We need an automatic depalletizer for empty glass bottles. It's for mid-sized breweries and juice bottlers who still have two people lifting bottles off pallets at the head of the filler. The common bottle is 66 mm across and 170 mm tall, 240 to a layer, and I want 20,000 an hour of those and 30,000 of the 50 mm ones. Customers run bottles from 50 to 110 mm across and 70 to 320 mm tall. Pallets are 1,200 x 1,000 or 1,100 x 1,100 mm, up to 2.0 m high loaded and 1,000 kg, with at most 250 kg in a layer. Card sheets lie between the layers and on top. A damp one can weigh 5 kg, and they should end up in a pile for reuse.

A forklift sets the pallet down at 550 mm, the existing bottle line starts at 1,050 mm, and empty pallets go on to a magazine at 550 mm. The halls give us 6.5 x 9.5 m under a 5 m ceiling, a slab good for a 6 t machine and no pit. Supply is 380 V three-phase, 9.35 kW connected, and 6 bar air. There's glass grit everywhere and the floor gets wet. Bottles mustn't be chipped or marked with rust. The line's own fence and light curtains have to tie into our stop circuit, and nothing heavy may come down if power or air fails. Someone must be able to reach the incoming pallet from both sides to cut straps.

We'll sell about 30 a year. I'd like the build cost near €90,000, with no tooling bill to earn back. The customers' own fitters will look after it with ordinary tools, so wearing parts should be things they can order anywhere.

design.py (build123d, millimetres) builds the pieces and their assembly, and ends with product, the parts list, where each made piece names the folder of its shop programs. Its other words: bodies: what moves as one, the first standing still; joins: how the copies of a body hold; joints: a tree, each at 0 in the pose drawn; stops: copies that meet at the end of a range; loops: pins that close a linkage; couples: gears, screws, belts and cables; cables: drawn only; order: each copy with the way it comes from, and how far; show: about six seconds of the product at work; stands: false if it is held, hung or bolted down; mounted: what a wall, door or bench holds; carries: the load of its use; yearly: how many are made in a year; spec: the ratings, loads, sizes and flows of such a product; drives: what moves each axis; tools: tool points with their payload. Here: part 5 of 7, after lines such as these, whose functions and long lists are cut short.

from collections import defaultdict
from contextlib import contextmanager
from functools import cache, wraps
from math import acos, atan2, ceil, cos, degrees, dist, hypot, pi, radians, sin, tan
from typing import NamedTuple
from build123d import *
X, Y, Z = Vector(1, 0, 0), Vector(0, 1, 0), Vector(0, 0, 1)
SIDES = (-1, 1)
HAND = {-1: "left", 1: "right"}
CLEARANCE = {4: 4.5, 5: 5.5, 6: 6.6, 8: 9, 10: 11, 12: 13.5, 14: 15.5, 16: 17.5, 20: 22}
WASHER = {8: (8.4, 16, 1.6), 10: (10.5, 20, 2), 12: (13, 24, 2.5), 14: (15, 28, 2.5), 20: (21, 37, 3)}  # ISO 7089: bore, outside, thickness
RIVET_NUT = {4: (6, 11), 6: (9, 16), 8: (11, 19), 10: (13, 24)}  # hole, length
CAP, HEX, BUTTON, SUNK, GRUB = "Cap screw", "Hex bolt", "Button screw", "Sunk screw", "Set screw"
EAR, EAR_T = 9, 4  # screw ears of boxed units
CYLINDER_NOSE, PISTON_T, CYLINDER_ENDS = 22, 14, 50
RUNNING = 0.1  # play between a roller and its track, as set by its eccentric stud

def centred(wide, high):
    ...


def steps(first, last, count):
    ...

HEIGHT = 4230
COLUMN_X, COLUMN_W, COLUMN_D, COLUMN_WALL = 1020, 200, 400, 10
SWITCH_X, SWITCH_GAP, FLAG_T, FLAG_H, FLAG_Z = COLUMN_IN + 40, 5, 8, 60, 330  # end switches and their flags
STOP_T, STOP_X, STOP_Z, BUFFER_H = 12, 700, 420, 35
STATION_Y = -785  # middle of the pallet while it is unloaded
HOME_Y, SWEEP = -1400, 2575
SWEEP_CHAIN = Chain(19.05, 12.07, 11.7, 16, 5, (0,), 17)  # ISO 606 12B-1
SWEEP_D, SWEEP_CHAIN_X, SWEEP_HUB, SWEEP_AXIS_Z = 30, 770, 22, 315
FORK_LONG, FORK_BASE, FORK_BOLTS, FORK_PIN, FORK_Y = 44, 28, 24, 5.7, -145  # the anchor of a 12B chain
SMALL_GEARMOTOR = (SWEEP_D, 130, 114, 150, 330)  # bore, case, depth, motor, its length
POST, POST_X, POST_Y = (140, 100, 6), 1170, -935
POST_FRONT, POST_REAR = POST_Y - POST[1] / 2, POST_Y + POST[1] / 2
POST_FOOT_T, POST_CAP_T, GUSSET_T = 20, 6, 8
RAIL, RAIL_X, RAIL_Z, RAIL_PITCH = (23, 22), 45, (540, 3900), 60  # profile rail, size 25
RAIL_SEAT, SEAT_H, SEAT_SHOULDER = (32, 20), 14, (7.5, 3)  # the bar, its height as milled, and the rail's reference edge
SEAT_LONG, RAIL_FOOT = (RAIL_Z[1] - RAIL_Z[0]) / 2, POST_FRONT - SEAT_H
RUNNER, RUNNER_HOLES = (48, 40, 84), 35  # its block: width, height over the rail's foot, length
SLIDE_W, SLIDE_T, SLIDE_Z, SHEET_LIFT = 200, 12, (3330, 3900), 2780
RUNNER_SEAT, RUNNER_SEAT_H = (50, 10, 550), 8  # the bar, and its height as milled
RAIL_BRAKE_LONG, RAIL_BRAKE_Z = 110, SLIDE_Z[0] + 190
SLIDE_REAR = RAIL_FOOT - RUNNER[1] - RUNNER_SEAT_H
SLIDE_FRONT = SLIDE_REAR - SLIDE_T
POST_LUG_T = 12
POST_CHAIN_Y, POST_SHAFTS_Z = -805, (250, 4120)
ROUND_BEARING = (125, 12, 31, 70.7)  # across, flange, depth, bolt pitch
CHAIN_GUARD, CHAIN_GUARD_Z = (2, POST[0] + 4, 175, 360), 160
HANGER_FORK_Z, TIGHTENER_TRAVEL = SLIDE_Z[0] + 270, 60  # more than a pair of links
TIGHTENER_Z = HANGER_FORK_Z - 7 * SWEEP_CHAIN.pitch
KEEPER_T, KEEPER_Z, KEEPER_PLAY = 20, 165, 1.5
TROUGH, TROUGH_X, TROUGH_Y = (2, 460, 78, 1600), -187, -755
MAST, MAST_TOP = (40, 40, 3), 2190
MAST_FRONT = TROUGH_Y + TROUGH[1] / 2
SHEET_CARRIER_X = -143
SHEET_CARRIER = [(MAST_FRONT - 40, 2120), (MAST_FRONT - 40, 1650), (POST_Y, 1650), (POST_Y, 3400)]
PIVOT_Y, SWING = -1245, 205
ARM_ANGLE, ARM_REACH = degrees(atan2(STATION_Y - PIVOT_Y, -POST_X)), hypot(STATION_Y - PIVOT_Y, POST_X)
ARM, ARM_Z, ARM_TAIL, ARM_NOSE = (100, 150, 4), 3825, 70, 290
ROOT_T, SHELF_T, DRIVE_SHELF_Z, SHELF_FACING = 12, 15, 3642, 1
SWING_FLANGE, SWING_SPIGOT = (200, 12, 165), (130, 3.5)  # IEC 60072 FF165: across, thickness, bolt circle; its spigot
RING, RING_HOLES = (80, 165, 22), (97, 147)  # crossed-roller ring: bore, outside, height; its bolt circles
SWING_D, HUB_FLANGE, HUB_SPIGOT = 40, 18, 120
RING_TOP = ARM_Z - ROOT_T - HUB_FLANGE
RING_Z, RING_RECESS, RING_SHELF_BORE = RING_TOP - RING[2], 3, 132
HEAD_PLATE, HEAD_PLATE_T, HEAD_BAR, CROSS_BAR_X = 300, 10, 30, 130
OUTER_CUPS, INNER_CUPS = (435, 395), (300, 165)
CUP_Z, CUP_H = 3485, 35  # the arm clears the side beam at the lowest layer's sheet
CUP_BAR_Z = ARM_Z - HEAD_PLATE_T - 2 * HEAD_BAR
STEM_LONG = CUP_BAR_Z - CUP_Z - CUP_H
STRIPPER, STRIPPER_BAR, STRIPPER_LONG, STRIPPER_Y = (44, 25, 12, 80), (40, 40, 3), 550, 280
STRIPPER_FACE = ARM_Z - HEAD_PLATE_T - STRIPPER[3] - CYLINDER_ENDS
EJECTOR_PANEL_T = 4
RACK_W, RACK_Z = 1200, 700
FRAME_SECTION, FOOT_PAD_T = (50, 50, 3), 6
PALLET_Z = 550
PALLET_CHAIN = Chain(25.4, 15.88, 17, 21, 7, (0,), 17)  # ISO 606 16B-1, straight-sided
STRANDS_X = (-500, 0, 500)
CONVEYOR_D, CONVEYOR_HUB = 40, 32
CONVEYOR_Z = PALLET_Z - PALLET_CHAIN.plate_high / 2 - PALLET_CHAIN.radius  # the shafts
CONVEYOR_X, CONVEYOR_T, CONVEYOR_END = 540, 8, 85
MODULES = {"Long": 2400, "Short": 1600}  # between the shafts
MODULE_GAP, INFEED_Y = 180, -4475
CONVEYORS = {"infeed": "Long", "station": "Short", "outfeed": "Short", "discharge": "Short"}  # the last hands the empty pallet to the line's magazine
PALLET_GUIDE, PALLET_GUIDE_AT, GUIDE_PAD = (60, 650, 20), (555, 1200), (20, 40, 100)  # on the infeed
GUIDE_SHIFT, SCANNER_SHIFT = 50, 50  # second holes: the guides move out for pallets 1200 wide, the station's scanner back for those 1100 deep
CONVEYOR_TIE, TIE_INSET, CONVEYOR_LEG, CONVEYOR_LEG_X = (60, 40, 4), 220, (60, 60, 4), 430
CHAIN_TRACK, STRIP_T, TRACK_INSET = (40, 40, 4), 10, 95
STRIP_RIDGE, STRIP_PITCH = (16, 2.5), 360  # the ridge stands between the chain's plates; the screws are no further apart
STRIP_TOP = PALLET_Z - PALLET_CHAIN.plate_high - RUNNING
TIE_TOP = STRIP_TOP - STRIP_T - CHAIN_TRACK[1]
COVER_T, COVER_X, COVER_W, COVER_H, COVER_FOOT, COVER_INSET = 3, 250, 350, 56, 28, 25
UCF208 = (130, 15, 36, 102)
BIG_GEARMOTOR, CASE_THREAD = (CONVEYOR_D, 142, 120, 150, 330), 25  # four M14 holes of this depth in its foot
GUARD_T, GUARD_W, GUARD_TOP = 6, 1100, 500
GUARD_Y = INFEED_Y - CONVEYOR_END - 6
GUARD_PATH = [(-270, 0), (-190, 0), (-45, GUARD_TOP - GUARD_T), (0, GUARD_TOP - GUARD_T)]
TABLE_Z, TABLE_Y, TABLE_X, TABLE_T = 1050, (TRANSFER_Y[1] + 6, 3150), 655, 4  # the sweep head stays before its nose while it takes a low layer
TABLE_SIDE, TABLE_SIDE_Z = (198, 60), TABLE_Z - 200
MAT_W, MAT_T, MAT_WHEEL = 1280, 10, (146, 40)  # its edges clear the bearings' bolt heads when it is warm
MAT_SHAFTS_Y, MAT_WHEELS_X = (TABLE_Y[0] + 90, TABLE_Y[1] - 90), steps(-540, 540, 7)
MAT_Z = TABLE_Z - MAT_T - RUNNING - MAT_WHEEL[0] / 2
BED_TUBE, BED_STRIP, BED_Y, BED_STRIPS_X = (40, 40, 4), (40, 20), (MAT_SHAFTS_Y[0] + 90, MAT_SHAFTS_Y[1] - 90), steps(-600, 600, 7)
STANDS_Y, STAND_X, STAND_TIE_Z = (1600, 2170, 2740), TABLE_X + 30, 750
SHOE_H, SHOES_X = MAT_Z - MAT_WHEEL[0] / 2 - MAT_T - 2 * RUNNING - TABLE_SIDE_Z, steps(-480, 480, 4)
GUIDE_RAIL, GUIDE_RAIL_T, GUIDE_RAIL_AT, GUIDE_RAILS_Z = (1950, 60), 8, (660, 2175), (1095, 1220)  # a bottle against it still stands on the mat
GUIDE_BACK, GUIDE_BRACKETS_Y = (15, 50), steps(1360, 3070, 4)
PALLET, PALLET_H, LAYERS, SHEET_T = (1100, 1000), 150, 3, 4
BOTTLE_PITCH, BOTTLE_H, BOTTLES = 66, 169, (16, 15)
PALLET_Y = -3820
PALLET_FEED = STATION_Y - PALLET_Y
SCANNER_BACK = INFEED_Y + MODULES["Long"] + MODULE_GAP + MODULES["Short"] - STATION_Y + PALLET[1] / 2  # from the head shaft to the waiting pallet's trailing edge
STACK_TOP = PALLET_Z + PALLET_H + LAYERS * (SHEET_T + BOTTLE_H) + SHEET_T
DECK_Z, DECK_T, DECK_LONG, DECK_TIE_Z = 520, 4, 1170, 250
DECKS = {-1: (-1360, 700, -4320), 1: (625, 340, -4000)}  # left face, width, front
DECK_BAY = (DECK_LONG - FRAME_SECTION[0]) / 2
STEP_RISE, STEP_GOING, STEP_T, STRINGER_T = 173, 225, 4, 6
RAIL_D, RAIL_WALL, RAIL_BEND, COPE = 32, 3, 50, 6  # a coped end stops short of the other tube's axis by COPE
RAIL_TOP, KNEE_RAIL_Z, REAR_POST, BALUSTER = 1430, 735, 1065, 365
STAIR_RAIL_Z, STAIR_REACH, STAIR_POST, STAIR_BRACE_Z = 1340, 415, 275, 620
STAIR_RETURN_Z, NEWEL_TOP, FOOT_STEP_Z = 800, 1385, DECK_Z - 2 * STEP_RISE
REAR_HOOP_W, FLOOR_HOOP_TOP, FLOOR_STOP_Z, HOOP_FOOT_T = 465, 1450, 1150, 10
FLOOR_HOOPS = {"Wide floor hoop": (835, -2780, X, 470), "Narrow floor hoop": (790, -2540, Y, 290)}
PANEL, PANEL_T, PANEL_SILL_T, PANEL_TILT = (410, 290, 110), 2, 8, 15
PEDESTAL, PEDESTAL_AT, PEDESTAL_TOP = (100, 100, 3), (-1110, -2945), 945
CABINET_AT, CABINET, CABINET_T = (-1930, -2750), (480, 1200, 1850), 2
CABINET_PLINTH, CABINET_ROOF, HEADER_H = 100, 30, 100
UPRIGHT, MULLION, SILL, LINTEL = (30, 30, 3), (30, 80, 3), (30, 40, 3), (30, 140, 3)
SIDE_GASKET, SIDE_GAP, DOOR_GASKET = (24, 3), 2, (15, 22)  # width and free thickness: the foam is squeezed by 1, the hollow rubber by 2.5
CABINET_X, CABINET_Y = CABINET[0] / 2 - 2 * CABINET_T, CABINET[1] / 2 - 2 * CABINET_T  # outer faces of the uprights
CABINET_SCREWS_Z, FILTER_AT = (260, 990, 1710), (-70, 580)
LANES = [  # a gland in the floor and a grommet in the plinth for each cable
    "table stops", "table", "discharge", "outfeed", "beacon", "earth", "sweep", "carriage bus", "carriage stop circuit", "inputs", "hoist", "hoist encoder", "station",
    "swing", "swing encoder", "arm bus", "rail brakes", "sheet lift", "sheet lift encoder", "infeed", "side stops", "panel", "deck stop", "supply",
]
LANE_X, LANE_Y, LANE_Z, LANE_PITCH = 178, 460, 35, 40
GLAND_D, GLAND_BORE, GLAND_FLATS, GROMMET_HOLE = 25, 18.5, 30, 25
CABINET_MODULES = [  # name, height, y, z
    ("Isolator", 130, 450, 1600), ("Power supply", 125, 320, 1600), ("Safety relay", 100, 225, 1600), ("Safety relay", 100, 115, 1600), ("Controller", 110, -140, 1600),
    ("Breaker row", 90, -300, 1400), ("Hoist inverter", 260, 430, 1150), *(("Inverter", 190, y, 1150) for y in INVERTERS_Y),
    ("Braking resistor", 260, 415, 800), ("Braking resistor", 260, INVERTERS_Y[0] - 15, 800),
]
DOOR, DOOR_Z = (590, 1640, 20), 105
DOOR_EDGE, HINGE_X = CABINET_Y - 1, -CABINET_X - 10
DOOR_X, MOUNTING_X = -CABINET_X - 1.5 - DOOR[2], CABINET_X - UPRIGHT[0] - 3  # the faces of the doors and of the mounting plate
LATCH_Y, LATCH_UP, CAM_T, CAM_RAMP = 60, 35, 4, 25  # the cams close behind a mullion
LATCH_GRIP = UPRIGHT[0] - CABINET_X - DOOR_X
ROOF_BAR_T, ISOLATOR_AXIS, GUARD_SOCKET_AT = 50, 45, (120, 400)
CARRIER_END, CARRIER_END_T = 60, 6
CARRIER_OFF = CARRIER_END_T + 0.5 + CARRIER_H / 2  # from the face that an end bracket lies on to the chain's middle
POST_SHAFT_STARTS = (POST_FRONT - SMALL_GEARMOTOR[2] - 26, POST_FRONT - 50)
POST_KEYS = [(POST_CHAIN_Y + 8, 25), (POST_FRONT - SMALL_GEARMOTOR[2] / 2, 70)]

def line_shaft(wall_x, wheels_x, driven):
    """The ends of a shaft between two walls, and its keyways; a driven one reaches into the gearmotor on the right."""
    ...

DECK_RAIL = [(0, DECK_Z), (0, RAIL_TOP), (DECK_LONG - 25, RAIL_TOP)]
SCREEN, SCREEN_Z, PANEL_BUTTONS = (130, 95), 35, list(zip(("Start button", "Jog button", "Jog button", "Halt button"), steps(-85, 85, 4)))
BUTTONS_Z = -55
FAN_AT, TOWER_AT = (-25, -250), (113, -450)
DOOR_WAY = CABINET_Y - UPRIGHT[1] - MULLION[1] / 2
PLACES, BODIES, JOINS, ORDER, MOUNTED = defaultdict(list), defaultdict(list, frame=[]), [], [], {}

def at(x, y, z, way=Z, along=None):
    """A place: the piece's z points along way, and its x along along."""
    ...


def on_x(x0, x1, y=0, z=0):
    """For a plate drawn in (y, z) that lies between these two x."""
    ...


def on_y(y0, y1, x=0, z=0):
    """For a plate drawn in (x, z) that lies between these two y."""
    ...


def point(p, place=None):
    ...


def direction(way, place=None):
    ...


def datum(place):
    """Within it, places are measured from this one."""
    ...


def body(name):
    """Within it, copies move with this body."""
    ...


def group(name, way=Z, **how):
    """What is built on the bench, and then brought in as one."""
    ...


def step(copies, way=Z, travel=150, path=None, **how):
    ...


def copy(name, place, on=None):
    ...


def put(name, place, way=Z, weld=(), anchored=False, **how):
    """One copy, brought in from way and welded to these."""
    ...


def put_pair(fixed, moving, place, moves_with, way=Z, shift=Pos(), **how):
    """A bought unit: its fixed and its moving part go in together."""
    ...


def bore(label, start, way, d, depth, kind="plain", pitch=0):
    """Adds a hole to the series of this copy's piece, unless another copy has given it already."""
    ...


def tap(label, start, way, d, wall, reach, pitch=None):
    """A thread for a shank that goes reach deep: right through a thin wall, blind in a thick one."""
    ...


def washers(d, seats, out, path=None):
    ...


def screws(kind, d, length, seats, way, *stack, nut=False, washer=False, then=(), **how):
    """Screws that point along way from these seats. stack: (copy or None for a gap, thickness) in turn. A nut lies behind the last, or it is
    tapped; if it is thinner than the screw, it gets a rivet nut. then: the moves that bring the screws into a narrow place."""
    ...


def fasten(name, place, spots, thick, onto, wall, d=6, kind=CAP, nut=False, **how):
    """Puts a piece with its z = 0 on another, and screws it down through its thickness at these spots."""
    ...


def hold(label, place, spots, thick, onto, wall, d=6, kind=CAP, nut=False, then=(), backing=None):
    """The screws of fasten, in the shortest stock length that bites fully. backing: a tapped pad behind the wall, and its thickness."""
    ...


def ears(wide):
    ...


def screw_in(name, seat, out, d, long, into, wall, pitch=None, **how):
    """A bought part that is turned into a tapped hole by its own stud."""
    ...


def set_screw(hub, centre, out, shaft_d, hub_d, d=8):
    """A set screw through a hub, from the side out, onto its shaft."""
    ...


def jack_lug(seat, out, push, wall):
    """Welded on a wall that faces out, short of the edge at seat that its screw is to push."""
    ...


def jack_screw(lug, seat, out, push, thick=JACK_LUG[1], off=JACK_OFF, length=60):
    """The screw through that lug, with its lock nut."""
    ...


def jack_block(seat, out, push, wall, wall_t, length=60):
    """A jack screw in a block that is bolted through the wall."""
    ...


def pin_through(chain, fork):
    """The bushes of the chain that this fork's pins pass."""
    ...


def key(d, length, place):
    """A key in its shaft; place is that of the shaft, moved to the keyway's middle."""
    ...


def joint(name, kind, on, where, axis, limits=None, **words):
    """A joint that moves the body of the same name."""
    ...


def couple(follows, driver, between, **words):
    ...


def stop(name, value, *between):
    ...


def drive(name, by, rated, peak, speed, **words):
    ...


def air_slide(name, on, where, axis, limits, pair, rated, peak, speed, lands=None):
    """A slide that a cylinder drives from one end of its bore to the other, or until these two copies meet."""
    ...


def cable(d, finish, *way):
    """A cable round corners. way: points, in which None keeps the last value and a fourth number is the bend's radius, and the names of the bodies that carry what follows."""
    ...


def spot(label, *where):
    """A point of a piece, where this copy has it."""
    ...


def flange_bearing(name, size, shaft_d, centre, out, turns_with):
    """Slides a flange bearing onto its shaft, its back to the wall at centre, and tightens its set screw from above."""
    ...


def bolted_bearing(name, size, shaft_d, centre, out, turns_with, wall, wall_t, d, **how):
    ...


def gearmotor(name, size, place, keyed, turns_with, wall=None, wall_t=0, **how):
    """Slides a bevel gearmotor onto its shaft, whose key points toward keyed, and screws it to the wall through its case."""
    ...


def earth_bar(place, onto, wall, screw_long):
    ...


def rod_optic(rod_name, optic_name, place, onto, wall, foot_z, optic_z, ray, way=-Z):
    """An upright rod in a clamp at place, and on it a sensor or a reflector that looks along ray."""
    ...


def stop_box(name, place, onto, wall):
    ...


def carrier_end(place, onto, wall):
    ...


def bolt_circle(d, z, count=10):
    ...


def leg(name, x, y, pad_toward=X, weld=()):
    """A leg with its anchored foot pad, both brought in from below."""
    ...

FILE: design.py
def lay_out_post():
    with group("post", X):
        foot = put("Post foot", at(0, 0, 0), anchored=True)
        post = put("Post", at(0, POST_Y, POST_FOOT_T), weld=foot)
        put("Post cap", at(0, POST_Y, HEIGHT - POST_CAP_T), weld=post)
        for out, reach, z in ((X, POST[0], POST_FOOT_T), (Y, POST[1], POST_FOOT_T), (-Y, POST[1], POST_FOOT_T), (-X, POST[0], POST_SHAFTS_Z[1] - 100)):
            across = out.cross(Z)
            put("Post gusset", at(*(Vector(0, POST_Y, z) + out * reach / 2 - across * GUSSET_T / 2), across, out), out, weld=post)
        mast = put("Carrier post", at(SHEET_CARRIER_X, MAST_FRONT + MAST[1] / 2, POST_FOOT_T), weld=foot)
        seats_z = {1: SLIDE_Z[0] - SHEET_LIFT - BUFFER_H, -1: SLIDE_Z[1] + BUFFER_H}
        lugs = {up: put("Post lug", at(0, POST_FRONT, z - POST_LUG_T * (up > 0)), -Y, weld=post) for up, z in seats_z.items()}
        keeper_lug = put("Post lug", at(0, POST_REAR, KEEPER_Z - POST_LUG_T, Z, -X), Y, weld=post)
        seat_x = RAIL_X - RAIL[0] / 2 - SEAT_SHOULDER[0] + RAIL_SEAT[0] / 2
        seats = {(s, k): put("Rail seat", at(s * seat_x, POST_FRONT - RAIL_SEAT[1] / 2, RAIL_Z[0] + (k + (s > 0)) * SEAT_LONG, Z * -s, X * s), -Y, weld=post) for s in SIDES for k in range(2)}
    buffers = [screw_in("Buffer", (0, SLIDE_REAR - SLIDE_T / 2, z), Z * up, 8, 10, lugs[up], POST_LUG_T) for up, z in seats_z.items()]

    runners, runners_z, under_head = [], (SLIDE_Z[0] + 60, SLIDE_Z[1] - 60), RAIL[1] - 9
    for s in SIDES:
        rail = copy("Profile rail", at(s * RAIL_X, RAIL_FOOT, RAIL_Z[0]))
        blocks = [copy("Runner block", at(s * RAIL_X, RAIL_FOOT, z), "sheet lift") for z in runners_z]
        step([rail, *blocks], -Y)
        for k in range(2):
            first = RAIL_Z[0] + k * SEAT_LONG + RAIL_PITCH / 2
            heads = [(s * RAIL_X, RAIL_FOOT - under_head, first + n * RAIL_PITCH) for n in range(int(SEAT_LONG / RAIL_PITCH))]
            for x, _y, z in heads:
                bore(rail, (x, RAIL_FOOT - RAIL[1], z), Y, 11, 8.5)
            clear = {runner: [0, 0, -SEAT_LONG] for runner in blocks}  # the blocks are run down to the other seat
            screws(CAP, 6, 25, heads, Y, (rail, under_head), (seats[s, k], SEAT_H), **{"aside": clear} if k else {})
        with body("sheet lift"):
            runners += [(runner, s, z, RUNNER_HOLES) for runner, z in zip(blocks, runners_z)]
            runners.append((put("Rail brake", at(s * RAIL_X, RAIL_FOOT, RAIL_BRAKE_Z), -Y), s, RAIL_BRAKE_Z, RAIL_BRAKE_LONG - 30))

    inner = SLIDE_T - SLIDE_W / 2
    with body("sheet lift"):
        with group("slide", -Y, travel=340):
            slide = put("Slide plate", on_y(SLIDE_FRONT, SLIDE_REAR))
            shelves = [put(name, at(0, PIVOT_Y, z), -Y, weld=slide) for name, z in (("Drive shelf", DRIVE_SHELF_Z), ("Ring shelf", RING_Z + RING_RECESS - SHELF_T))]
            for s in SIDES:
                put("Slide web", on_x(s * SLIDE_W / 2, s * (SLIDE_W / 2 - GUSSET_T)), X * s, weld=[slide, *shelves])
            pads = {s: put("Runner seat", at(s * RAIL_X, SLIDE_REAR + RUNNER_SEAT[1] / 2, SLIDE_Z[0] + 10), Y, weld=slide) for s in SIDES}
            reach = put("Slide arm", on_x(-SLIDE_W / 2, inner), Y, weld=slide)
            put("Slide flag", on_x(SLIDE_W / 2 - FLAG_T, SLIDE_W / 2), Y, weld=slide)
        for runner, s, z, apart in runners:
            heads = [(s * RAIL_X + u, SLIDE_FRONT, z + v) for u, v in centred(RUNNER_HOLES, apart)]
            screws(CAP, 6, 30, heads, Y, (slide, SLIDE_T), (pads[s], RUNNER_SEAT_H), (runner, 30))
        PARTS["rail brake valve"] = fasten("Brake valve", at(0, SLIDE_FRONT, SLIDE_Z[0] + 110, -Y), ears(60), EAR_T, slide, SLIDE_T, 4)
        forks = [put("Chain fork", at(inner, POST_CHAIN_Y, z, X, Z), Y) for z in (HANGER_FORK_Z, TIGHTENER_Z)]
        for fork, z, slides in zip(forks, (HANGER_FORK_Z, TIGHTENER_Z), (False, True)):
            heads = [(-SLIDE_W / 2, POST_CHAIN_Y, z + s * FORK_BOLTS / 2) for s in SIDES]
            screws(HEX, 8, 30, heads, X, (None if slides else reach, SLIDE_T), (fork, FORK_BASE), washer=slides)
        jack_block((inner, POST_CHAIN_Y, TIGHTENER_Z - FORK_LONG / 2), X, Z, reach, SLIDE_T, 100)
    joint("sheet lift", "slide", "frame", (0, SLIDE_REAR, SLIDE_Z[0]), Z, (-SHEET_LIFT, 0))
    for value, buffer in zip((-SHEET_LIFT, 0), buffers):
        stop("sheet lift", value, slide, buffer)

    sprockets = []
    for name, piece_name, start, z in zip(("post drive shaft", "post top shaft"), ("Post drive shaft", "Post top shaft"), POST_SHAFT_STARTS, POST_SHAFTS_Z):
        for y, way in ((POST_FRONT, Y), (POST_REAR, -Y)):
            bore(post, (0, y, z), way, SWEEP_D + 10, POST[2])
        with body(name):
            put(piece_name, at(0, start, z, Y, Z), -Y, travel=280)
        bolted_bearing("Post bearing", ROUND_BEARING, SWEEP_D, (0, POST_REAR, z), Y, name, post, POST[2], 10, then=[Y * 150, X * 250])
        if sprockets:
            bolted_bearing("Post bearing", ROUND_BEARING, SWEEP_D, (0, POST_FRONT, z), -Y, name, post, POST[2], 10)
        with body(name):
            for y, long in POST_KEYS[: 2 - len(sprockets)]:
                key(SWEEP_D, long, at(0, y, z, Y, Z))
            sprockets.append(put("Small sprocket", at(0, POST_CHAIN_Y, z, Y, Z), Y, travel=50))
            set_screw(sprockets[-1], (0, POST_CHAIN_Y + SWEEP_HUB - 6, z), -X, SWEEP_D, 2 * SWEEP_CHAIN.shroud, 6)
        joint(name, "hinge", "frame", (0, POST_CHAIN_Y, z), Y)
    pair = gearmotor("Post", SMALL_GEARMOTOR, at(0, POST_FRONT, POST_SHAFTS_Z[0], -Y, -X), Z, "post drive shaft", post, POST[2])
    drive("sheet lift", pair, 1770, 3000, 400, brake=True)  # 92 N m on a wheel of 52 mm radius
    chain = put("Post chain", at(0, POST_CHAIN_Y, POST_SHAFTS_Z[0], Y, Z), in_place="threaded")
    for fork in forks:
        pin_through(chain, fork)
    keeper = put("Chain keeper", on_y(POST_CHAIN_Y - KEEPER_T / 2, POST_CHAIN_Y + KEEPER_T / 2), Y)
    screws(CAP, 6, 25, [(s * 20, POST_CHAIN_Y, KEEPER_Z - POST_LUG_T) for s in SIDES], Z, (keeper_lug, POST_LUG_T), (keeper, 40), then=[Y * 150])
    couple("post top shaft", "post drive shaft", sprockets[::-1], belt=chain)
    couple("post drive shaft", "sheet lift", [sprockets[0], forks[0]], belt=chain, ratio=SWEEP_CHAIN.turn)
    with group("chain guard", Y, travel=200):
        halves = {}
        for s in SIDES:
            halves[s] = put("Chain guard", at(0, POST_CHAIN_Y + 45, CHAIN_GUARD_Z + CHAIN_GUARD[3] / 2, Z * -s, X * s), X * s, weld=list(halves.values()))
    for s, guard in halves.items():
        seats = [(s * CHAIN_GUARD[1] / 2, POST_REAR - 32, CHAIN_GUARD_Z + z) for z in (25, CHAIN_GUARD[3] - 25)]
        screws(BUTTON, 6, 20, seats, X * -s, (guard, CHAIN_GUARD[0]), (post, POST[2]), then=[X * s * 100])
    for down in (0, SHEET_LIFT):
        fasten("Proximity switch", at(POST[0] / 2, POST_Y, SLIDE_Z[1] - 60 - down, X, Z), ears(30), EAR_T, post, POST[2], 4)

    trough = put("Carrier trough", at(TROUGH_X, TROUGH_Y, POST_FOOT_T, Z, -Y), -X)
    screws(BUTTON, 6, 20, [(SHEET_CARRIER_X, MAST_FRONT - TROUGH[0], z) for z in steps(200, 1500, 3)], Y, (trough, TROUGH[0]), (mast, MAST[2]))
    carrier = put("Sheet carrier", on_x(SHEET_CARRIER_X, SHEET_CARRIER_X), path=[Z * 300, X * -130, Z * 2500])
    screws(CAP, 6, 20, [(SHEET_CARRIER_X, MAST_FRONT - 8, SHEET_CARRIER[0][1] + z) for z in (25, 48)], Y, (carrier, 8), (mast, MAST[2]))
    with body("sheet lift"):
        face = POST_Y - CARRIER_OFF
        with group("carrier angle", -Y):
            angle = put("Carrier angle", at(-SLIDE_W / 2, face, SLIDE_Z[0] - 10))
            carrier_end(at(SHEET_CARRIER_X, face, SHEET_CARRIER[-1][1] - CARRIER_END / 2, Y), angle, 3)
        screws(BUTTON, 6, 20, [(-SLIDE_W / 2 - 3, face - 35, SLIDE_Z[0] + z) for z in (90, 270)], X, (angle, 3), (reach, SLIDE_T))
    return shelves


def lay_out_head(head_plate):
    """The suction frame, about its own middle."""
    under = ARM_Z - HEAD_PLATE_T
    cross_bars = {s: put("Cross bar", at(s * CROSS_BAR_X, -OUTER_CUPS[1] - HEAD_BAR / 2, under - HEAD_BAR / 2, Y), -Z) for s in SIDES}
    for s, cross in cross_bars.items():
        screws(CAP, 8, 25, [(s * CROSS_BAR_X, side * CROSS_BAR_X, ARM_Z) for side in SIDES], -Z, (head_plate, HEAD_PLATE_T), (cross, HEAD_BAR))
    outer = {}
    for name, (x, y), beyond in (("Inner cup bar", INNER_CUPS, 50), ("Outer cup bar", OUTER_CUPS, 85)):
        for side in SIDES:
            cup_bar = outer[side] = put(name, at(-x - beyond, side * y, CUP_BAR_Z + HEAD_BAR / 2, X), -Z)
            for s, cross in cross_bars.items():
                screws(CAP, 8, 45, [(s * CROSS_BAR_X, side * y, under)], -Z, (cross, HEAD_BAR), (cup_bar, HEAD_BAR))
                stem = screw_in("Cup stem", (s * x, side * y, CUP_BAR_Z), -Z, 12, 20, cup_bar, HEAD_BAR)
                screw_in("Suction cup", (s * x, side * y, CUP_Z + CUP_H), -Z, 8, 8, stem, STEM_LONG)

    front = -OUTER_CUPS[1] - HEAD_BAR / 2
    panel = fasten("Ejector panel", at(0, front, CUP_BAR_Z, -Y), [(-100, 15), (200, 15)], EJECTOR_PANEL_T, outer[-1], HEAD_BAR, kind=BUTTON)
    for x in (-70, 110):
        fasten("Ejector", at(x, front, CUP_BAR_Z - 60, Y, -X), ears(90), EAR_T, panel, EJECTOR_PANEL_T, 4, travel=60)

    y, tool_face = STRIPPER_Y, STRIPPER_FACE - STRIPPER[3] - 12
    hanger = put("Stripper plate", at(-CROSS_BAR_X - HEAD_BAR / 2, y, ARM_Z - HEAD_PLATE_T / 2, X, Y))
    for s, cross in cross_bars.items():
        screws(CAP, 8, 25, [(s * CROSS_BAR_X, y, ARM_Z)], -Z, (hanger, HEAD_PLATE_T), (cross, HEAD_BAR))
    pair = put_pair("Stripper cylinder", "Stripper piston", at(0, y, STRIPPER_FACE, -Z), "stripper", -Z, Pos(0, 0, STRIPPER[3]))
    screws(CAP, 6, 20, [(s * 36, y, ARM_Z) for s in SIDES], -Z, (hanger, HEAD_PLATE_T), (pair[0], 22))
    with body("stripper"):
        with group("stripper bar", -Z):
            stripper = put("Stripper bar", at(-STRIPPER_LONG / 2, y, tool_face - STRIPPER_BAR[1] / 2, X))
            for s in SIDES:
                put("Stripper foot", on_x(s * STRIPPER_LONG / 2, s * (STRIPPER_LONG / 2 + 6), y, tool_face), X * s, weld=stripper)
        screws(CAP, 6, 25, [(s * 63, y, tool_face + 10) for s in SIDES], -Z, (pair[1], 10), (stripper, STRIPPER_BAR[2]))
    air_slide("stripper", "swing", (0, y, STRIPPER_FACE), -Z, (-STRIPPER[3], 0), pair, 290, 290, 150)


def lay_out_swing(drive_shelf, ring_shelf):
    """About the pivot."""
    with body("sheet lift"):
        outer, inner = put_pair("Swing ring", "Swing ring inner", at(0, 0, RING_Z), "swing")
        for seat in bolt_circle(RING_HOLES[1], RING_TOP):
            bore(outer, seat, -Z, 9.5, 5)
        screws(CAP, 5, 25, bolt_circle(RING_HOLES[1], RING_TOP - 5.5), -Z, (outer, RING[2] - 5.5), (ring_shelf, SHELF_T - RING_RECESS))
        place, pitch = at(0, 0, DRIVE_SHELF_Z + SHELF_FACING, -Z, Y), SWING_FLANGE[2] * cos(pi / 4)
        case, output = put_pair("Swing gearmotor", "Swing output", place, "swing", -Z)
        for u, v in centred(pitch, pitch):  # each comes up its flute
            hold(case, place, [(u, v)], SWING_FLANGE[1], drive_shelf, SHELF_T - SHELF_FACING, 10, then=[Vector(direction((u, v, 0), place)) * 0.5, Z * -700])
    with body("swing"):
        hub = put("Swing hub", at(0, 0, RING_TOP, Z, Y))
        screws(SUNK, 5, 30, bolt_circle(RING_HOLES[0], RING_TOP + HUB_FLANGE), -Z, (hub, HUB_FLANGE), (inner, RING[2]))
        set_screw(hub, (0, 0, RING_TOP - HUB_SPIGOT + 30), X, SWING_D, RING[0])
        with group("arm"), datum(Rot(0, 0, ARM_ANGLE)):
            root = put("Arm root", at(0, 0, ARM_Z - ROOT_T))
            arm = put("Arm", at(-ARM_TAIL, 0, ARM_Z + ARM[1] / 2, X, Y), weld=root)
            for x, way in ((-ARM_TAIL, -X), (round(ARM_TAIL + ARM_REACH + ARM_NOSE, -1) - ARM_TAIL, X)):
                put("Front tube cap", at(x, 0, ARM_Z + ARM[1] / 2, way, Y), way, weld=arm)
            put("Arm haunch", on_y(-GUSSET_T / 2, GUSSET_T / 2, 0, ARM_Z), -Z, weld=arm)
            for name, wide, x in (("Junction box", 160, 860), ("Head regulator", 110, 1190), ("Head valves", 200, 1400)):
                fasten(name, at(x, 0, ARM_Z + ARM[1]), ears(wide), EAR_T, arm, ARM[2], 4)
            with datum(Pos(ARM_REACH, 0, 0) * Rot(0, 0, -ARM_ANGLE)):
                lay_out_head(put("Head plate", at(0, 0, ARM_Z - HEAD_PLATE_T), -Z, weld=arm))
        with datum(Rot(0, 0, ARM_ANGLE)):
            screws(CAP, 10, 25, [(u, v, ARM_Z) for u, v in centred(70, 128)], -Z, (root, ROOT_T), (hub, HUB_FLANGE - 2))
    joint("swing", "hinge", "sheet lift", (0, 0, RING_TOP), Z, (0, SWING))
    drive("swing", [case, output], 300, 450, 60, brake=True)


def lay_out_rack():
    half, corners = RACK_W / 2, centred(RACK_W, RACK_W)
    with group("rack"):
        tray = put("Rack tray", at(0, 0, RACK_Z))
        legs = [leg("Rack leg", x, y, X * (x / half), tray) for x, y in corners]
        for k, (a, b) in enumerate(zip(corners, [*corners[1:], corners[0]])):
            way = (Vector(*b) - Vector(*a)).normalized()
            start = Vector(*a, RACK_Z - FRAME_SECTION[1] / 2) + way * FRAME_SECTION[0] / 2
            put("Rack rail", at(*start, way), way.cross(Z), weld=[legs[k], legs[(k + 1) % 4]])
        stop_box("rack", at(half, half + FRAME_SECTION[1] / 2, RACK_Z - 120, Y, Z), legs[2], FRAME_SECTION[2])


def lay_out_sheet_handler():
    with datum(Pos(POST_X, 0, 0)):
        shelves = lay_out_post()
    with datum(Pos(POST_X, PIVOT_Y, 0)):
        lay_out_swing(*shelves)
        with datum(Rot(0, 0, ARM_ANGLE + SWING) * Pos(ARM_REACH, 0, 0) * Rot(0, 0, -ARM_ANGLE)):
            lay_out_rack()


def line_axle(name, shaft_name, wheel_name, wheels_x, hub_d, y, z, wall_x, driven):
    """Wheels, shaft and bearings between two walls; the driven shaft has the gearmotor for its right bearing. Gives the wheels, and by side what is still to be bolted."""
    start, end, keys = line_shaft(wall_x, wheels_x, driven)
    with body(name):
        wheels = [put(wheel_name, at(x, y, z, X, Z), -Z, travel=200) for x in wheels_x]
        with group(name, X, travel=end - start + 20):
            put(shaft_name, at(start, y, z, X, Z))
            for x, long in keys:
                key(CONVEYOR_D, long, at(x, y, z, X, Z))
        for wheel, x in zip(wheels, wheels_x):
            set_screw(wheel, (x + CONVEYOR_HUB - 8, y, z), -Z, CONVEYOR_D, hub_d)
    housings = {s: flange_bearing("Line bearing", UCF208, CONVEYOR_D, (s * wall_x, y, z), X * s, name)[0] for s in SIDES[: 2 - driven]}
    joint(name, "hinge", "frame", (0, y, z), -X)
    if driven:
        pair = gearmotor("Line", BIG_GEARMOTOR, at(wall_x, y, z, X, -Y), Z, name)
        drive(name, pair, 225, 400, 180, brake=True)
        housings[1] = pair[0]
    return wheels, housings


def bearing_bolts(x, y, z):
    """A line gearmotor has the same bolt pattern as a line bearing."""
    return [(x, y + u, z + v) for u, v in centred(UCF208[3], UCF208[3])]

def lay_out_conveyor(name, kind):
    """From its tail shaft at y = 0."""
    long, wall_x = MODULES[kind], CONVEYOR_X + CONVEYOR_T
    ties_y = steps(TIE_INSET, long - TIE_INSET, 3)
    ties = [put("Conveyor tie", at(-CONVEYOR_X, y, TIE_TOP - CONVEYOR_TIE[1] / 2, X, Y)) for y in ties_y]
    sides = {s: put(f"{kind} conveyor side", on_x(s * CONVEYOR_X, s * wall_x), X * s, weld=ties) for s in SIDES}
    tail_edge = lambda s: (s * wall_x, UCF208[0] / 2, CONVEYOR_Z)
    lugs = {s: jack_lug(tail_edge(s), X * s, -Y, sides[s]) for s in SIDES}
    for tie, y in zip(ties[::2], ties_y[::2]):
        for s in SIDES:
            leg("Conveyor leg", s * CONVEYOR_LEG_X, y, X * -s, tie)
    for x in STRANDS_X:
        track = put(f"{kind} chain track", at(x, TRACK_INSET, TIE_TOP + CHAIN_TRACK[1] / 2, Y), weld=ties)
        strip = put(f"{kind} wear strip", at(x, TRACK_INSET, STRIP_TOP - STRIP_T / 2, Y))
        first, last = TRACK_INSET + 40, long - TRACK_INSET - 40
        seats = [(x, y, STRIP_TOP + STRIP_RIDGE[1]) for y in steps(first, last, ceil((last - first) / STRIP_PITCH) + 1)]
        screws(SUNK, 4, 20, seats, -Z, (strip, STRIP_T + STRIP_RIDGE[1]), (track, CHAIN_TRACK[2]))
        if x == 0:
            place = at(CHAIN_TRACK[0] / 2, long - SCANNER_BACK, TIE_TOP + CHAIN_TRACK[1] / 2, X, Y)
            fasten("Pallet scanner", place, ears(32), EAR_T, track, CHAIN_TRACK[2], 4)
            if name == "station":
                tap(track, point((ears(32)[0][0] - SCANNER_SHIFT, 0, 0), place), -X, 4, CHAIN_TRACK[2], CHAIN_TRACK[2])
    axle = lambda end, y: line_axle(f"{name} {end}", f"Conveyor {end} shaft", "Pallet sprocket", STRANDS_X, 2 * PALLET_CHAIN.shroud, y, CONVEYOR_Z, wall_x, end == "head")
    tail, housings = axle("tail", 0)
    for s in SIDES:
        washers(14, bearing_bolts(s * CONVEYOR_X, 0, CONVEYOR_Z), X * -s, [X * -s * 3, Z * -250])
        screws(CAP, 14, 40, bearing_bolts(s * (wall_x + UCF208[1]), 0, CONVEYOR_Z), X * -s, (housings[s], UCF208[1]), (None, CONVEYOR_T + WASHER[14][2]), nut=True)
        jack_screw(lugs[s], tail_edge(s), X * s, -Y)
    head, housings = axle("head", long)
    screws(CAP, 14, 40, bearing_bolts(-wall_x - UCF208[1], long, CONVEYOR_Z), X, (housings[-1], UCF208[1]), (sides[-1], CONVEYOR_T), nut=True)
    for seat in bearing_bolts(CONVEYOR_X, long, CONVEYOR_Z):
        screws(HEX, 14, 20, [seat], X, (sides[1], CONVEYOR_T), (housings[1], CASE_THREAD), then=[Z * (100 if seat[2] > CONVEYOR_Z else -150)])
    chains = [put(f"{kind} pallet chain", at(x, 0, CONVEYOR_Z, X, Y), in_place="threaded") for x in STRANDS_X]
    couple(f"{name} tail", f"{name} head", [tail[1], head[1]], belt=chains[1])
    for s in SIDES:
        cover = put(f"{kind} conveyor cover", on_y(0, long - COVER_INSET, s * COVER_X, TIE_TOP))
        for tie, y in zip(ties[::2], ties_y[::2]):
            seats = [(s * COVER_X + side * (COVER_W / 2 + 17), y, TIE_TOP + COVER_T) for side in SIDES]
            screws(BUTTON, 6, 20, seats, -Z, (cover, COVER_T), (tie, CONVEYOR_TIE[2]))
    if name == "infeed":
        pallet_guides(sides)


def pallet_guides(sides):
    """They centre the pallet on its way in."""
    (x, start), (_wide, long, thick), wall_x, top = PALLET_GUIDE_AT, PALLET_GUIDE, CONVEYOR_X + CONVEYOR_T, PALLET_Z - 5
    screw_x = x + 23
    for s in SIDES:
        pads = {y: put("Guide pad", at(s * wall_x, y, top - GUIDE_PAD[0] / 2, X * s, Z), X * s, weld=sides[s]) for y in (start + 170, start + long - 50)}
        guide = put("Pallet guide", at(s * x, start, top + thick / 2 * (1 - s), Z * s, X * s))
        for y, pad in pads.items():
            screws(CAP, 10, 30, [(s * screw_x, y, top + thick)], -Z, (guide, thick), (pad, GUIDE_PAD[0]))
            tap(pad, (s * (screw_x + GUIDE_SHIFT), y, top), -Z, 10, GUIDE_PAD[0], GUIDE_PAD[0])


def lay_out_conveyors():
    y = INFEED_Y
    for name, kind in CONVEYORS.items():
        with datum(Pos(0, y, 0)), group(name, travel=700):
            lay_out_conveyor(name, kind)
        y += MODULES[kind] + MODULE_GAP
    with group("fork guard", -Y):
        guard = put("Fork guard", on_x(-GUARD_W / 2, 0, GUARD_Y), anchored=True)
        for s in SIDES:
            put("Guard cheek", on_x(s * GUARD_W / 2, s * (GUARD_W / 2 + GUARD_T), GUARD_Y), X * s, weld=guard)
            bore(guard, (s * 450, GUARD_Y + GUARD_PATH[0][0] + 30, GUARD_T), -Z, 14, GUARD_T)  # M12 anchors
        for x in STRANDS_X:
            put("Chain shield", on_y(GUARD_Y - 10, GUARD_Y - 4, x, GUARD_TOP), weld=guard)


def lay_out_stand():
    """It straddles the conveyors that take the empty pallet away."""
    with group("stand", travel=900):
        tops = [put("Stand top", at(-STAND_X - CONVEYOR_LEG[0] / 2, y, TABLE_SIDE_Z - CONVEYOR_LEG[1] / 2, X)) for y in STANDS_Y]
        for s in SIDES:
            legs = [leg("Stand leg", s * STAND_X, y, X * s, top) for y, top in zip(STANDS_Y, tops)]
            pairs = zip(STANDS_Y, zip(legs, legs[1:]))
            PARTS[f"stand ties {HAND[s]}"] = [put("Stand tie", at(s * STAND_X, y + CONVEYOR_LEG[0] / 2, STAND_TIE_Z, Y, X * s), X * s, weld=pair) for y, pair in pairs]
        for top, y in zip(tops, STANDS_Y):
            for x in SHOES_X:
                fasten("Return shoe", at(x, y, TABLE_SIDE_Z), ears(60), EAR_T, top, CONVEYOR_LEG[2], 4)
    return tops


def side_guides(s, side):
    """Plastic strips on metal bars; the brackets' screws go in before the bearings hide them."""
    (x, middle), flange = GUIDE_RAIL_AT, TABLE_SIDE_Z + TABLE_SIDE[0]
    back, brackets = x + GUIDE_RAIL_T + GUIDE_BACK[0], {}
    for y in GUIDE_BRACKETS_Y:
        brackets[y] = put("Guide bracket", at(s * back, y, flange, Z, X * s))
        screws(BUTTON, 6, 20, [(s * back, y + v, flange - TABLE_T) for v in (-25, 25)], Z, (side, TABLE_T), (brackets[y], 6), nut=True, then=[X * s * 150])
    for z in GUIDE_RAILS_Z:
        backing = put("Guide backing", at(s * (back - GUIDE_BACK[0] / 2), middle - GUIDE_RAIL[0] / 2, z, Y, X * s), X * -s)
        for y, bracket in brackets.items():
            screws(SUNK, 6, 35, [(s * (x + GUIDE_RAIL_T), y, z)], X * s, (backing, GUIDE_BACK[0]), (bracket, 60))
        rail = put("Guide rail", at(s * x, middle, z, X * s), X * -s)
        screws(SUNK, 5, 16, [(s * x, middle + v, z) for v in steps(-930, 930, 5)], X * s, (rail, GUIDE_RAIL_T), (backing, GUIDE_BACK[0]))


def lay_out_table():
    wall_x, middle, tops = TABLE_X + TABLE_T, TABLE_SIDE_Z + TABLE_SIDE[0] / 2, lay_out_stand()
    with group("table", Y, travel=300):
        bed_top = TABLE_Z - MAT_T - RUNNING - BED_STRIP[1]
        tubes_y = steps(BED_Y[0] + 50, BED_Y[1] - 50, 7)
        tubes = [put("Bed tube", at(-TABLE_X, y, bed_top - BED_TUBE[1] / 2, X)) for y in tubes_y]
        dead_plate = put("Dead plate", on_x(-TABLE_X, TABLE_X))
        sides = {s: put(f"Table side {HAND[s]}", at(s * TABLE_X, TABLE_Y[0], middle, Y, Z * s), X * s, weld=[*tubes, dead_plate]) for s in SIDES}
    for s in SIDES:
        for top, y in zip(tops, STANDS_Y):
            screws(HEX, 8, 20, [(s * (STAND_X + 10), y, TABLE_SIDE_Z + TABLE_T)], -Z, (sides[s], TABLE_T), (top, CONVEYOR_LEG[2]))
    for x in BED_STRIPS_X:
        strip = put("Bed strip", at(x, BED_Y[0], bed_top + BED_STRIP[1] / 2, Y))
        for bed_tube, y in zip(tubes[::3], tubes_y[::3]):
            screws(SUNK, 4, 25, [(x, y, bed_top + BED_STRIP[1])], -Z, (strip, BED_STRIP[1]), (bed_tube, BED_TUBE[2]))
    for s, optic in zip(SIDES, ("Reflector", "Light barrier")):  # the light barrier tells when the table has room for a layer
        (near, far), face = PARTS[f"stand ties {HAND[s]}"], s * (STAND_X + CONVEYOR_LEG[0] / 2)
        clamp = at(face, STANDS_Y[0] + 100, STAND_TIE_Z, X * s)
        PARTS[f"table optic {HAND[s]}"] = rod_optic("Sensor rod", optic, clamp, near, CONVEYOR_LEG[2], 480, sum(GUIDE_RAILS_Z) / 2, X * -s, Z)
        stop_box(f"table {HAND[s]}", at(face, STANDS_Y[1] + 200, STAND_TIE_Z, X * s), far, CONVEYOR_LEG[2])
        side_guides(s, sides[s])
    driven = []
    for end, y in zip(("tail", "head"), MAT_SHAFTS_Y):
        wheels, housings = line_axle(f"table {end}", f"Table {end} shaft", "Mat wheel", MAT_WHEELS_X, 80, y, MAT_Z, wall_x, end == "head")
        driven.append(wheels[1])
        for s, housing in housings.items():  # heads inside, so that the mat comes close to the sides
            bore(sides[s], (s * TABLE_X, y, MAT_Z), X * s, CONVEYOR_D + 12, TABLE_T)
            seats, wall = bearing_bolts(s * TABLE_X, y, MAT_Z), (sides[s], TABLE_T)
            if end == "head" and s > 0:
                screws(HEX, 14, 20, seats, X, wall, (housing, CASE_THREAD), then=[Z * -200])
            else:
                screws(HEX, 14, 35, seats, X * s, wall, (housing, UCF208[1]), nut=True, then=[Z * -200])
    couple("table tail", "table head", driven, belt=put("Mat chain", at(0, MAT_SHAFTS_Y[0], MAT_Z, X, Y), in_place="threaded"))


def lay_out_load():
    """A pallet of three layers on the infeed. Its top sheet and top layer are what the machine takes off."""
    z = PALLET_Z + PALLET_H
    with datum(Pos(0, PALLET_Y, 0)), body("pallet"):
        below = put("Pallet", at(0, 0, PALLET_Z))
        for k in range(LAYERS):
            sheet = put("Layer sheet", at(0, 0, z))
            JOINS.append([sheet, below, "rests"])
            with body("pallet" if k < LAYERS - 1 else "top layer"):
                below = put("Bottle layer", at(0, 0, z + SHEET_T))
            JOINS.extend([[below, sheet, "rests"]] * (k < LAYERS - 1))
            z += SHEET_T + BOTTLE_H
        with body("top sheet"):
            put("Layer sheet", at(0, 0, z))
        joint("pallet", "slide", "frame", (0, 0, PALLET_Z), Y, (0, PALLET_FEED), loose=True)
        joint("top layer", "slide", "pallet", (0, 0, TABLE_Z), Y, (0, SWEEP + 600), loose=True)
        joint("top sheet", "turn-slide", "pallet", (POST_X, PIVOT_Y - STATION_Y, z), Z, loose=True, after={"top sheet.slide": CUP_Z - STACK_TOP}, range={"slide": [0, CUP_Z - STACK_TOP], "turn": [0, SWING]})


def cope(label, centre, way):
    """The fish mouth that lets a tube's end sit on the tube through centre along way."""
    bore(label, Vector(*centre) - way * 50, way, RAIL_D, 100)


def rail_between(name, start, end, ways, way_in, weld=()):
    """A straight handrail tube between two points, coped where ways names the direction of the tube that it meets."""
    along = (Vector(*end) - Vector(*start)).normalized()
    label = put(name, at(*(Vector(*start) + along * COPE * bool(ways[0])), along, Z), way_in, weld=weld)
    for centre, way in zip((start, end), ways):
        if way:
            cope(label, centre, way)
    return label


def stair_rail(newel):
    """Drawn in the rail's plane, with the upright that it starts from on x = 0."""
    brace = rail_between("Stair brace", (0, STAIR_BRACE_Z), (-STAIR_POST, STAIR_BRACE_Z - STAIR_POST), (Y, Y), -X, newel)
    post = rail_between("Stair post", (-STAIR_POST, FOOT_STEP_Z), (-STAIR_POST, STAIR_RAIL_Z - STAIR_POST), (None, (X + Y).normalized()), -X, brace)
    rail = put("Stair rail", at(0, 0, 0), -X, weld=[newel, post])
    cope(rail, (0, STAIR_RAIL_Z), Y)
    cope(rail, (-STAIR_POST, STAIR_RETURN_Z), Y)
    return post


def deck_rail():
    knee = rail_between("Knee rail", (0, KNEE_RAIL_Z), (REAR_POST, KNEE_RAIL_Z), (Y, Y), Y)
    post = rail_between("Rail post", (REAR_POST, DECK_Z), (REAR_POST, RAIL_TOP), (None, X), X, knee)
    baluster = rail_between("Baluster", (BALUSTER, KNEE_RAIL_Z), (BALUSTER, RAIL_TOP), (X, X), Y, knee)
    rail = put("Deck rail", at(0, 0, 0), (Y - X).normalized(), weld=[knee, post, baluster])
    put("Rail cap", at(*DECK_RAIL[-1], 0, X, Y), X, weld=rail)
    return rail, post


def lay_out_deck(s):
    """From its front left corner."""
    wide, inset, top = DECKS[s][1], FRAME_SECTION[0] / 2, DECK_Z - DECK_T - FRAME_SECTION[1] / 2
    lines, rows = dict(zip(SIDES, (inset, wide - inset))), [inset + k * DECK_BAY for k in range(3)]
    floor = put(f"Deck plate {HAND[s]}", at(0, 0, DECK_Z - DECK_T))
    beams = [put("Deck beam", at(x, 0, top, Y), -Z, weld=floor) for x in lines.values()]
    for y in rows:
        put(f"Deck joist {HAND[s]}", at(2 * inset, y, top, X), -Z, weld=beams)
    legs = {side: [leg("Deck leg", x, y, X * -side if y < rows[-1] else -Y, beam) for y in rows] for (side, x), beam in zip(lines.items(), beams)}
    for y, pair in zip(rows, zip(*legs.values())):
        put(f"Deck joist {HAND[s]}", at(2 * inset, y, DECK_TIE_Z, X), Y, weld=pair, path=[Y * 100, Z * -400])
    for side, x in lines.items():
        for y, pair in zip(rows, zip(legs[side], legs[side][1:])):
            put("Deck tie", at(x, y + inset, DECK_TIE_Z, Y), X * side, weld=pair)
    stringers = [put("Stringer", on_x(x - STRINGER_T / 2, x), -Y, weld=legs[side][0]) for side, x in zip(SIDES, (STRINGER_T / 2, wide - STRINGER_T / 2))]
    for k in range(2):
        lowest = put(f"Tread {HAND[s]}", at(STRINGER_T, -(k + 0.5) * STEP_GOING, DECK_Z - (k + 1) * STEP_RISE, X, -Y), weld=stringers)

    for side in SIDES[s > 0:]:
        with datum(on_x(lines[side], lines[side], inset)):
            with group(f"handrail {HAND[s]} {HAND[side]}", Y):
                if s < 0 and side < 0:
                    uprights = deck_rail()
                else:
                    uprights = [put("Newel", at(0, DECK_Z, 0, Y))]
                    put("Rail cap", at(0, NEWEL_TOP, 0, Y), Y, weld=uprights)
                post = stair_rail(uprights[0])
        JOINS.extend([[post, lowest, "weld"], *([upright, floor, "weld"] for upright in uprights)])
    if s < 0:
        with datum(on_y(0, DECK_LONG - inset, 160)):
            with group("rear hoop", Y):
                rear_hoop = put("Rear hoop", at(0, 0, 0))
                baluster = rail_between("Baluster", (300, KNEE_RAIL_Z), (300, RAIL_TOP), (X, X), -Y, rear_hoop)
                rail_between("Hoop rail", (0, KNEE_RAIL_Z), (REAR_HOOP_W, KNEE_RAIL_Z), (Y, Y), -Y, [rear_hoop, baluster])
                seat = put("Stop plate", at(300, RAIL_TOP + RAIL_D / 2, 0, Y), Y, weld=rear_hoop)
                stop_box("deck", at(300, RAIL_TOP + RAIL_D / 2 + 8, 0, Y), seat, 8)
        JOINS.append([rear_hoop, floor, "weld"])


def lay_out_decks():
    for s, (x, _, y) in DECKS.items():
        with datum(Pos(x, y, 0)), group(f"deck {HAND[s]}", X * s):
            lay_out_deck(s)
    for name, (x, y, way, wide) in FLOOR_HOOPS.items():
        with group(name.lower(), path=[Z * 20, (X + Y) * 120, Z * 1600]):
            rail = put(name, at(x, y, 0, way.cross(Z), way))
            for end in (0, wide):
                put("Hoop foot", at(*(Vector(x, y) + way * end), Z, way), -Z, weld=rail, anchored=True)
            if name == "Wide floor hoop":  # in reach of the right deck
                seat = put("Stop plate", at(x, y - RAIL_D / 2, FLOOR_STOP_Z, -Y, Z), -Y, weld=rail)
                stop_box("hoop", at(x, y - RAIL_D / 2 - 8, FLOOR_STOP_Z, -Y, Z), seat, 8)


def lay_out_panel():
    wide, high, deep = PANEL
    with datum(Pos(*PEDESTAL_AT, 0)), group("operator panel"):
        foot = put("Pedestal foot", at(0, 0, 0), anchored=True)
        pedestal = put("Pedestal", at(0, 0, FOOT_PAD_T, Z, -Y), weld=foot)
        bore(pedestal, (0, PEDESTAL[1] / 2, 60), -Y, GROMMET_HOLE, PEDESTAL[2])
        put("Cable grommet", at(0, PEDESTAL[1] / 2, 60, Y), Y)
        with datum(Pos(0, 0, PEDESTAL_TOP) * Rot(-PANEL_TILT, 0, 0) * Pos(0, -deep / 2, high / 2)):
            box = put("Panel box", at(0, 0, 0, Y), weld=pedestal)
            bore(box, (0, deep / 2, -high / 2), Z, 40, PANEL_T)
            put("Panel sill", at(0, 0, PANEL_T - high / 2), Y, weld=box)
            screen = put("Touch screen", at(0, PANEL_T, SCREEN_Z, Y), Y)
            screws(BUTTON, 4, 12, [(u, 0, SCREEN_Z) for u, _ in ears(150)], Y, (box, PANEL_T), (screen, EAR_T))
            fasten("Panel bezel", at(0, 0, 0, -Y), centred(293, 203), 3, box, PANEL_T, 4, BUTTON)
            for name, x in PANEL_BUTTONS:
                bore(box, (x, 0, BUTTONS_Z), Y, 22.5, PANEL_T)
                PARTS[f"button {x:.0f}"] = put(name, at(x, 0, BUTTONS_Z, -Y), -Y)
                put("Button nut", at(x, PANEL_T, BUTTONS_Z, Y), Y)
            bars, inside = [], wide / 2 - PANEL_T
            for s in SIDES:
                handle = put("Panel handle", at(s * wide / 2, 30, 0, X * s, Z), X * s)
                screws(BUTTON, 6, 20, [(s * inside, 30, side * 90) for side in SIDES], X * s, (box, PANEL_T), (handle, 45))
                bars.append(put("Panel bar", at(s * (inside - 7.5), deep - 7.5, 10 - high / 2), Y, weld=box))
            back = put("Panel back", at(0, deep, 0, Y), Y)
            for s, panel_bar in zip(SIDES, bars):
                screws(BUTTON, 6, 20, [(s * (inside - 7.5), deep + PANEL_T, side * 110) for side in SIDES], -Y, (back, PANEL_T), (panel_bar, 15))


def lay_out_door(s, upright, mullion):
    name, latch, y, middle = f"door {HAND[-s]}", f"latch {HAND[-s]}", s * (DOOR_EDGE + 6), DOOR_Z + DOOR[1] / 2
    spindle = Vector(DOOR_X, s * LATCH_Y, middle + LATCH_UP)
    with group(name, -X):
        with body(name):
            door = put("Cabinet door", at(DOOR_X, s * (DOOR_EDGE - DOOR[0] / 2), middle, X, Y * s))
            PARTS[f"{name} stud"] = put("Earth stud", at(DOOR_X + PANEL_T, s * (DOOR_EDGE - 60), middle, X), X, weld=door)
            JOINS.append([put("Door gasket", at(DOOR_X + PANEL_T, s * (DOOR_EDGE - DOOR[0] / 2), middle, X, Y * s), X), door, "glue"])
            bore(door, spindle, X, 22.5, PANEL_T)
            handle, lever = put_pair("Door handle", "Door lever", place := at(DOOR_X, s * LATCH_Y, middle, -X, Z), latch, -X)
            hold(handle, place, ears(130), EAR_T, door, PANEL_T, 4)
        for z in (middle - 600, middle + 600):
            foot, head = put_pair("Hinge foot", "Hinge head", at(HINGE_X, y, z, Z * s, X), name, Y * s)
            JOINS.extend([[head, door, "weld"], [foot, upright, "weld"]])
    with body(latch):
        cam = put("Door cam", at(*spindle + X * LATCH_GRIP, X, Y * -s), path=[X * 60, Y * s * 700])
        screws(CAP, 6, 12, [spindle + X * (LATCH_GRIP + CAM_T)], -X, (cam, CAM_T), (lever, LATCH_GRIP), then=[X * 60, Y * s * 700])
    joint(name, "hinge", "frame", (HINGE_X, y, middle), Z * -s, (0, 215), after={latch: 90}, holds_by=[cam, mullion])
    stop(name, 0, door, foot)
    joint(latch, "hinge", name, spindle, X * s, holds_by=[lever, handle])


def lay_out_cabinet_frame():
    """The welded body; sills, lintels and roof bars close the frames that the gaskets lie on."""
    top, inset, under_roof = CABINET[2], UPRIGHT[0] / 2, CABINET[2] - CABINET_T
    plinth = put("Cabinet plinth", at(0, 0, CABINET_PLINTH, -Z))
    uprights = {(sx, sy): put("Cabinet upright", at(sx * (CABINET_X - inset), sy * (CABINET_Y - inset), CABINET_PLINTH), weld=plinth) for sx in SIDES for sy in SIDES}
    mullion, roof_bars, lintels = put("Mullion", at(inset - CABINET_X, 0, CABINET_PLINTH), weld=plinth), {}, {}
    for s in SIDES:
        posts, start = [uprights[sx, s] for sx in SIDES], (UPRIGHT[0] - CABINET_X, s * (CABINET_Y - inset))
        put("Side sill", at(*start, CABINET_PLINTH + SILL[1] / 2, X, Y), weld=[plinth, *posts])
        roof_bars[s] = put("Roof bar", at(*start, under_roof - ROOF_BAR_T / 2, X, Y), weld=posts)
        start = (inset - CABINET_X, s * (MULLION[1] + DOOR_WAY) / 2 - DOOR_WAY / 2)
        put("Door sill", at(*start, CABINET_PLINTH + SILL[1] / 2, Y), weld=[plinth, posts[0], mullion])
        lintels[s] = put("Lintel", at(*start, under_roof - LINTEL[1] / 2, Y), weld=[posts[0], mullion])
    put("Cabinet back", on_x(CABINET_X, CABINET_X), X, weld=[uprights[1, s] for s in SIDES])
    roof = put("Cabinet roof", at(0, 0, top, -Z), weld=[*uprights.values(), mullion, *lintels.values()])
    for x, y in centred(CABINET[0] - 120, CABINET[1]):
        put("Anchor tab", at(x, y, 0, Z, X if y > 0 else -X), Vector(0, y).normalized(), weld=plinth, anchored=True)
    PARTS["body stud"] = put("Earth stud", at(60, CABINET_Y - 70, CABINET_PLINTH), weld=plinth)
    return plinth, uprights, mullion, roof_bars, lintels, roof


def cabinet_side(s, uprights):
    face, screws_at = s * CABINET[1] / 2, [(sx, sx * (CABINET_X - UPRIGHT[0] / 2), z) for sx in SIDES for z in CABINET_SCREWS_Z]
    inside, middle = face - s * CABINET_T, (CABINET_PLINTH + CABINET[2] - CABINET_ROOF) / 2
    with group(f"cabinet side {HAND[s]}", Y * s):
        side = put("Filter side" if s < 0 else "Cabinet side", on_y(inside, face))
        PARTS[f"side stud {HAND[s]}"] = put("Earth stud", at(100, inside, 260, Y * -s), Y * -s, weld=side)
        seal = put("Side gasket", at(0, inside, middle, Y * -s), Y * -s)
        JOINS.append([seal, side, "glue"])
    for sx in SIDES:
        seats = [(x, face, z) for post, x, z in screws_at if post == sx]
        for x, _y, z in seats:
            bore(seal, (x, inside, z), Y * -s, RIVET_NUT[6][0], SIDE_GASKET[1])
        screws(BUTTON, 6, 20, seats, Y * -s, (side, CABINET_T), (None, SIDE_GAP), (uprights[sx, s], UPRIGHT[2]))
    return side


def lay_out_cabinet():
    top, inset, face = CABINET[2], UPRIGHT[0] / 2, MOUNTING_X
    plinth, uprights, mullion, roof_bars, lintels, roof = lay_out_cabinet_frame()
    for y in (LANE_Y - k * LANE_PITCH for k in range(len(LANES))):
        bore(plinth, (CABINET[0] / 2, y, LANE_Z), -X, GROMMET_HOLE, CABINET_T)
        put("Cable grommet", at(CABINET[0] / 2, y, LANE_Z, X), X)
        bore(plinth, (LANE_X, y, CABINET_PLINTH), -Z, GLAND_D + 0.5, CABINET_T)
        put("Cable gland", at(LANE_X, y, CABINET_PLINTH), path=[Z * 60, X * -100, Y * 1300])
        put("Gland nut", at(LANE_X, y, CABINET_PLINTH - CABINET_T, -Z), -Z)
    with group("mounting plate", path=[X * -20, Y * 1300]):
        mounting = put("Mounting plate", on_x(face, face))
        for name, high, y, z in CABINET_MODULES:
            fasten(name, at(face, y, z, -X, Z), ears(high), EAR_T, mounting, 3)
        fasten("Terminal strip", at(face, 0, 400, -X, Y), ears(960), EAR_T, mounting, 3)
        earth_bar(at(face, 510, 240, -X, Y), mounting, 3, 20)
    for s in SIDES:
        screws(HEX, 6, 16, [(face, s * (CABINET_Y - inset), z) for z in (320, 1650)], X, (mounting, 3), (uprights[1, s], UPRIGHT[2]))
    fasten("Roof fan", at(*FAN_AT, top, Z, Y), ears(150), EAR_T, roof, CABINET_T, 4)
    fasten("Signal tower", at(*TOWER_AT, top), ears(50), EAR_T, roof, CABINET_T, 4)
    bore(roof, (*TOWER_AT, top), -Z, 12, CABINET_T)
    for s, roof_bar in roof_bars.items():
        x, y = CABINET_X - 55, s * (CABINET_Y - inset)
        bore(roof, (x, y, top), -Z, CLEARANCE[12], CABINET_T)
        tap(roof_bar, (x, y, top - CABINET_T), -Z, 12, ROOF_BAR_T, 18)
        put("Lifting eye", at(x, y, top))
    spots = [(side, side * (MULLION[1] + DOOR_WAY) / 2 + v) for side in SIDES for v in (-200, 200)]
    for s, y in spots:
        bore(lintels[s], (-CABINET_X, y, top - 18), X, 10, LINTEL[2])
    fasten("Cabinet header", at(-CABINET[0] / 2, 0, top - HEADER_H / 2, -X), [(y, 18 - HEADER_H / 2) for _, y in spots], 3, roof, CABINET_T, 4, BUTTON)
    for s in SIDES:
        lay_out_door(s, uprights[-1, s], mullion)
    near, far = (cabinet_side(s, uprights) for s in SIDES)
    fasten("Filter", at(FILTER_AT[0], -CABINET[1] / 2, FILTER_AT[1], -Y), centred(230, 230), 8, near, CABINET_T, 4, SUNK)
    for name, wide, hole, (x, z) in (("Isolator handle", 66, 12, (face - ISOLATOR_AXIS, CABINET_MODULES[0][3])), ("Guard socket", 110, 25, GUARD_SOCKET_AT)):
        bore(far, (x, CABINET[1] / 2, z), -Y, hole, CABINET_T)
        fasten(name, at(x, CABINET[1] / 2, z, Y, Z), ears(wide), EAR_T, far, CABINET_T, 4)


POWER, SIGNAL, AIR, FEED, EARTH = "black rubber", "#6f7377 rubber", "#1f45c8 plastic", "#c0392b rubber", "#6aa83a plastic"
_ = None


def from_cabinet(name, y):
    """From the terminals through this cable's gland, and along the floor as far as y."""
    k = LANES.index(name)
    x, lane = CABINET_AT[0] + LANE_X, CABINET_AT[1] + LANE_Y - k * LANE_PITCH
    return [(x, lane, 375), (_, _, LANE_Z, 55), (x + 105 + 12 * k, _, _), (_, lane + (130 if y > lane else -130), 9), (_, y, _)]


def motor_box(label, size, side=1):
    """The lid of a bevel gearmotor's terminal box."""
    return spot(label, size[1] / 2 + 155, side * (size[3] / 2 + 32), size[3] / 2 + 8)


def up_column(s, offset, z, y=110):
    """From the floor behind the plinth up inside a column, and out at its back."""
    return [(s * COLUMN_X + offset, _, _), (_, 370, 25), (_, 260, 40), (_, y, _), (_, _, z), (_, 300, _)]


def air_lines(on, way, ends):
    """The two tubes of a double-acting cylinder, side by side along way; each then takes one of the ends."""
    for shift, end in zip((0, 9), ends):
        cable(8, AIR, on, *(tuple(v if v is None else v + shift for v in corner) for corner in way), *end)


def ports(label, size, side):
    """The ways into a square cylinder's two elbows, from one side."""
    return [[spot(label, side * reach, size[0] / 2 + 7, z) for reach in (55, 7)] for z in (-10, 10 - size[3] - CYLINDER_ENDS)]
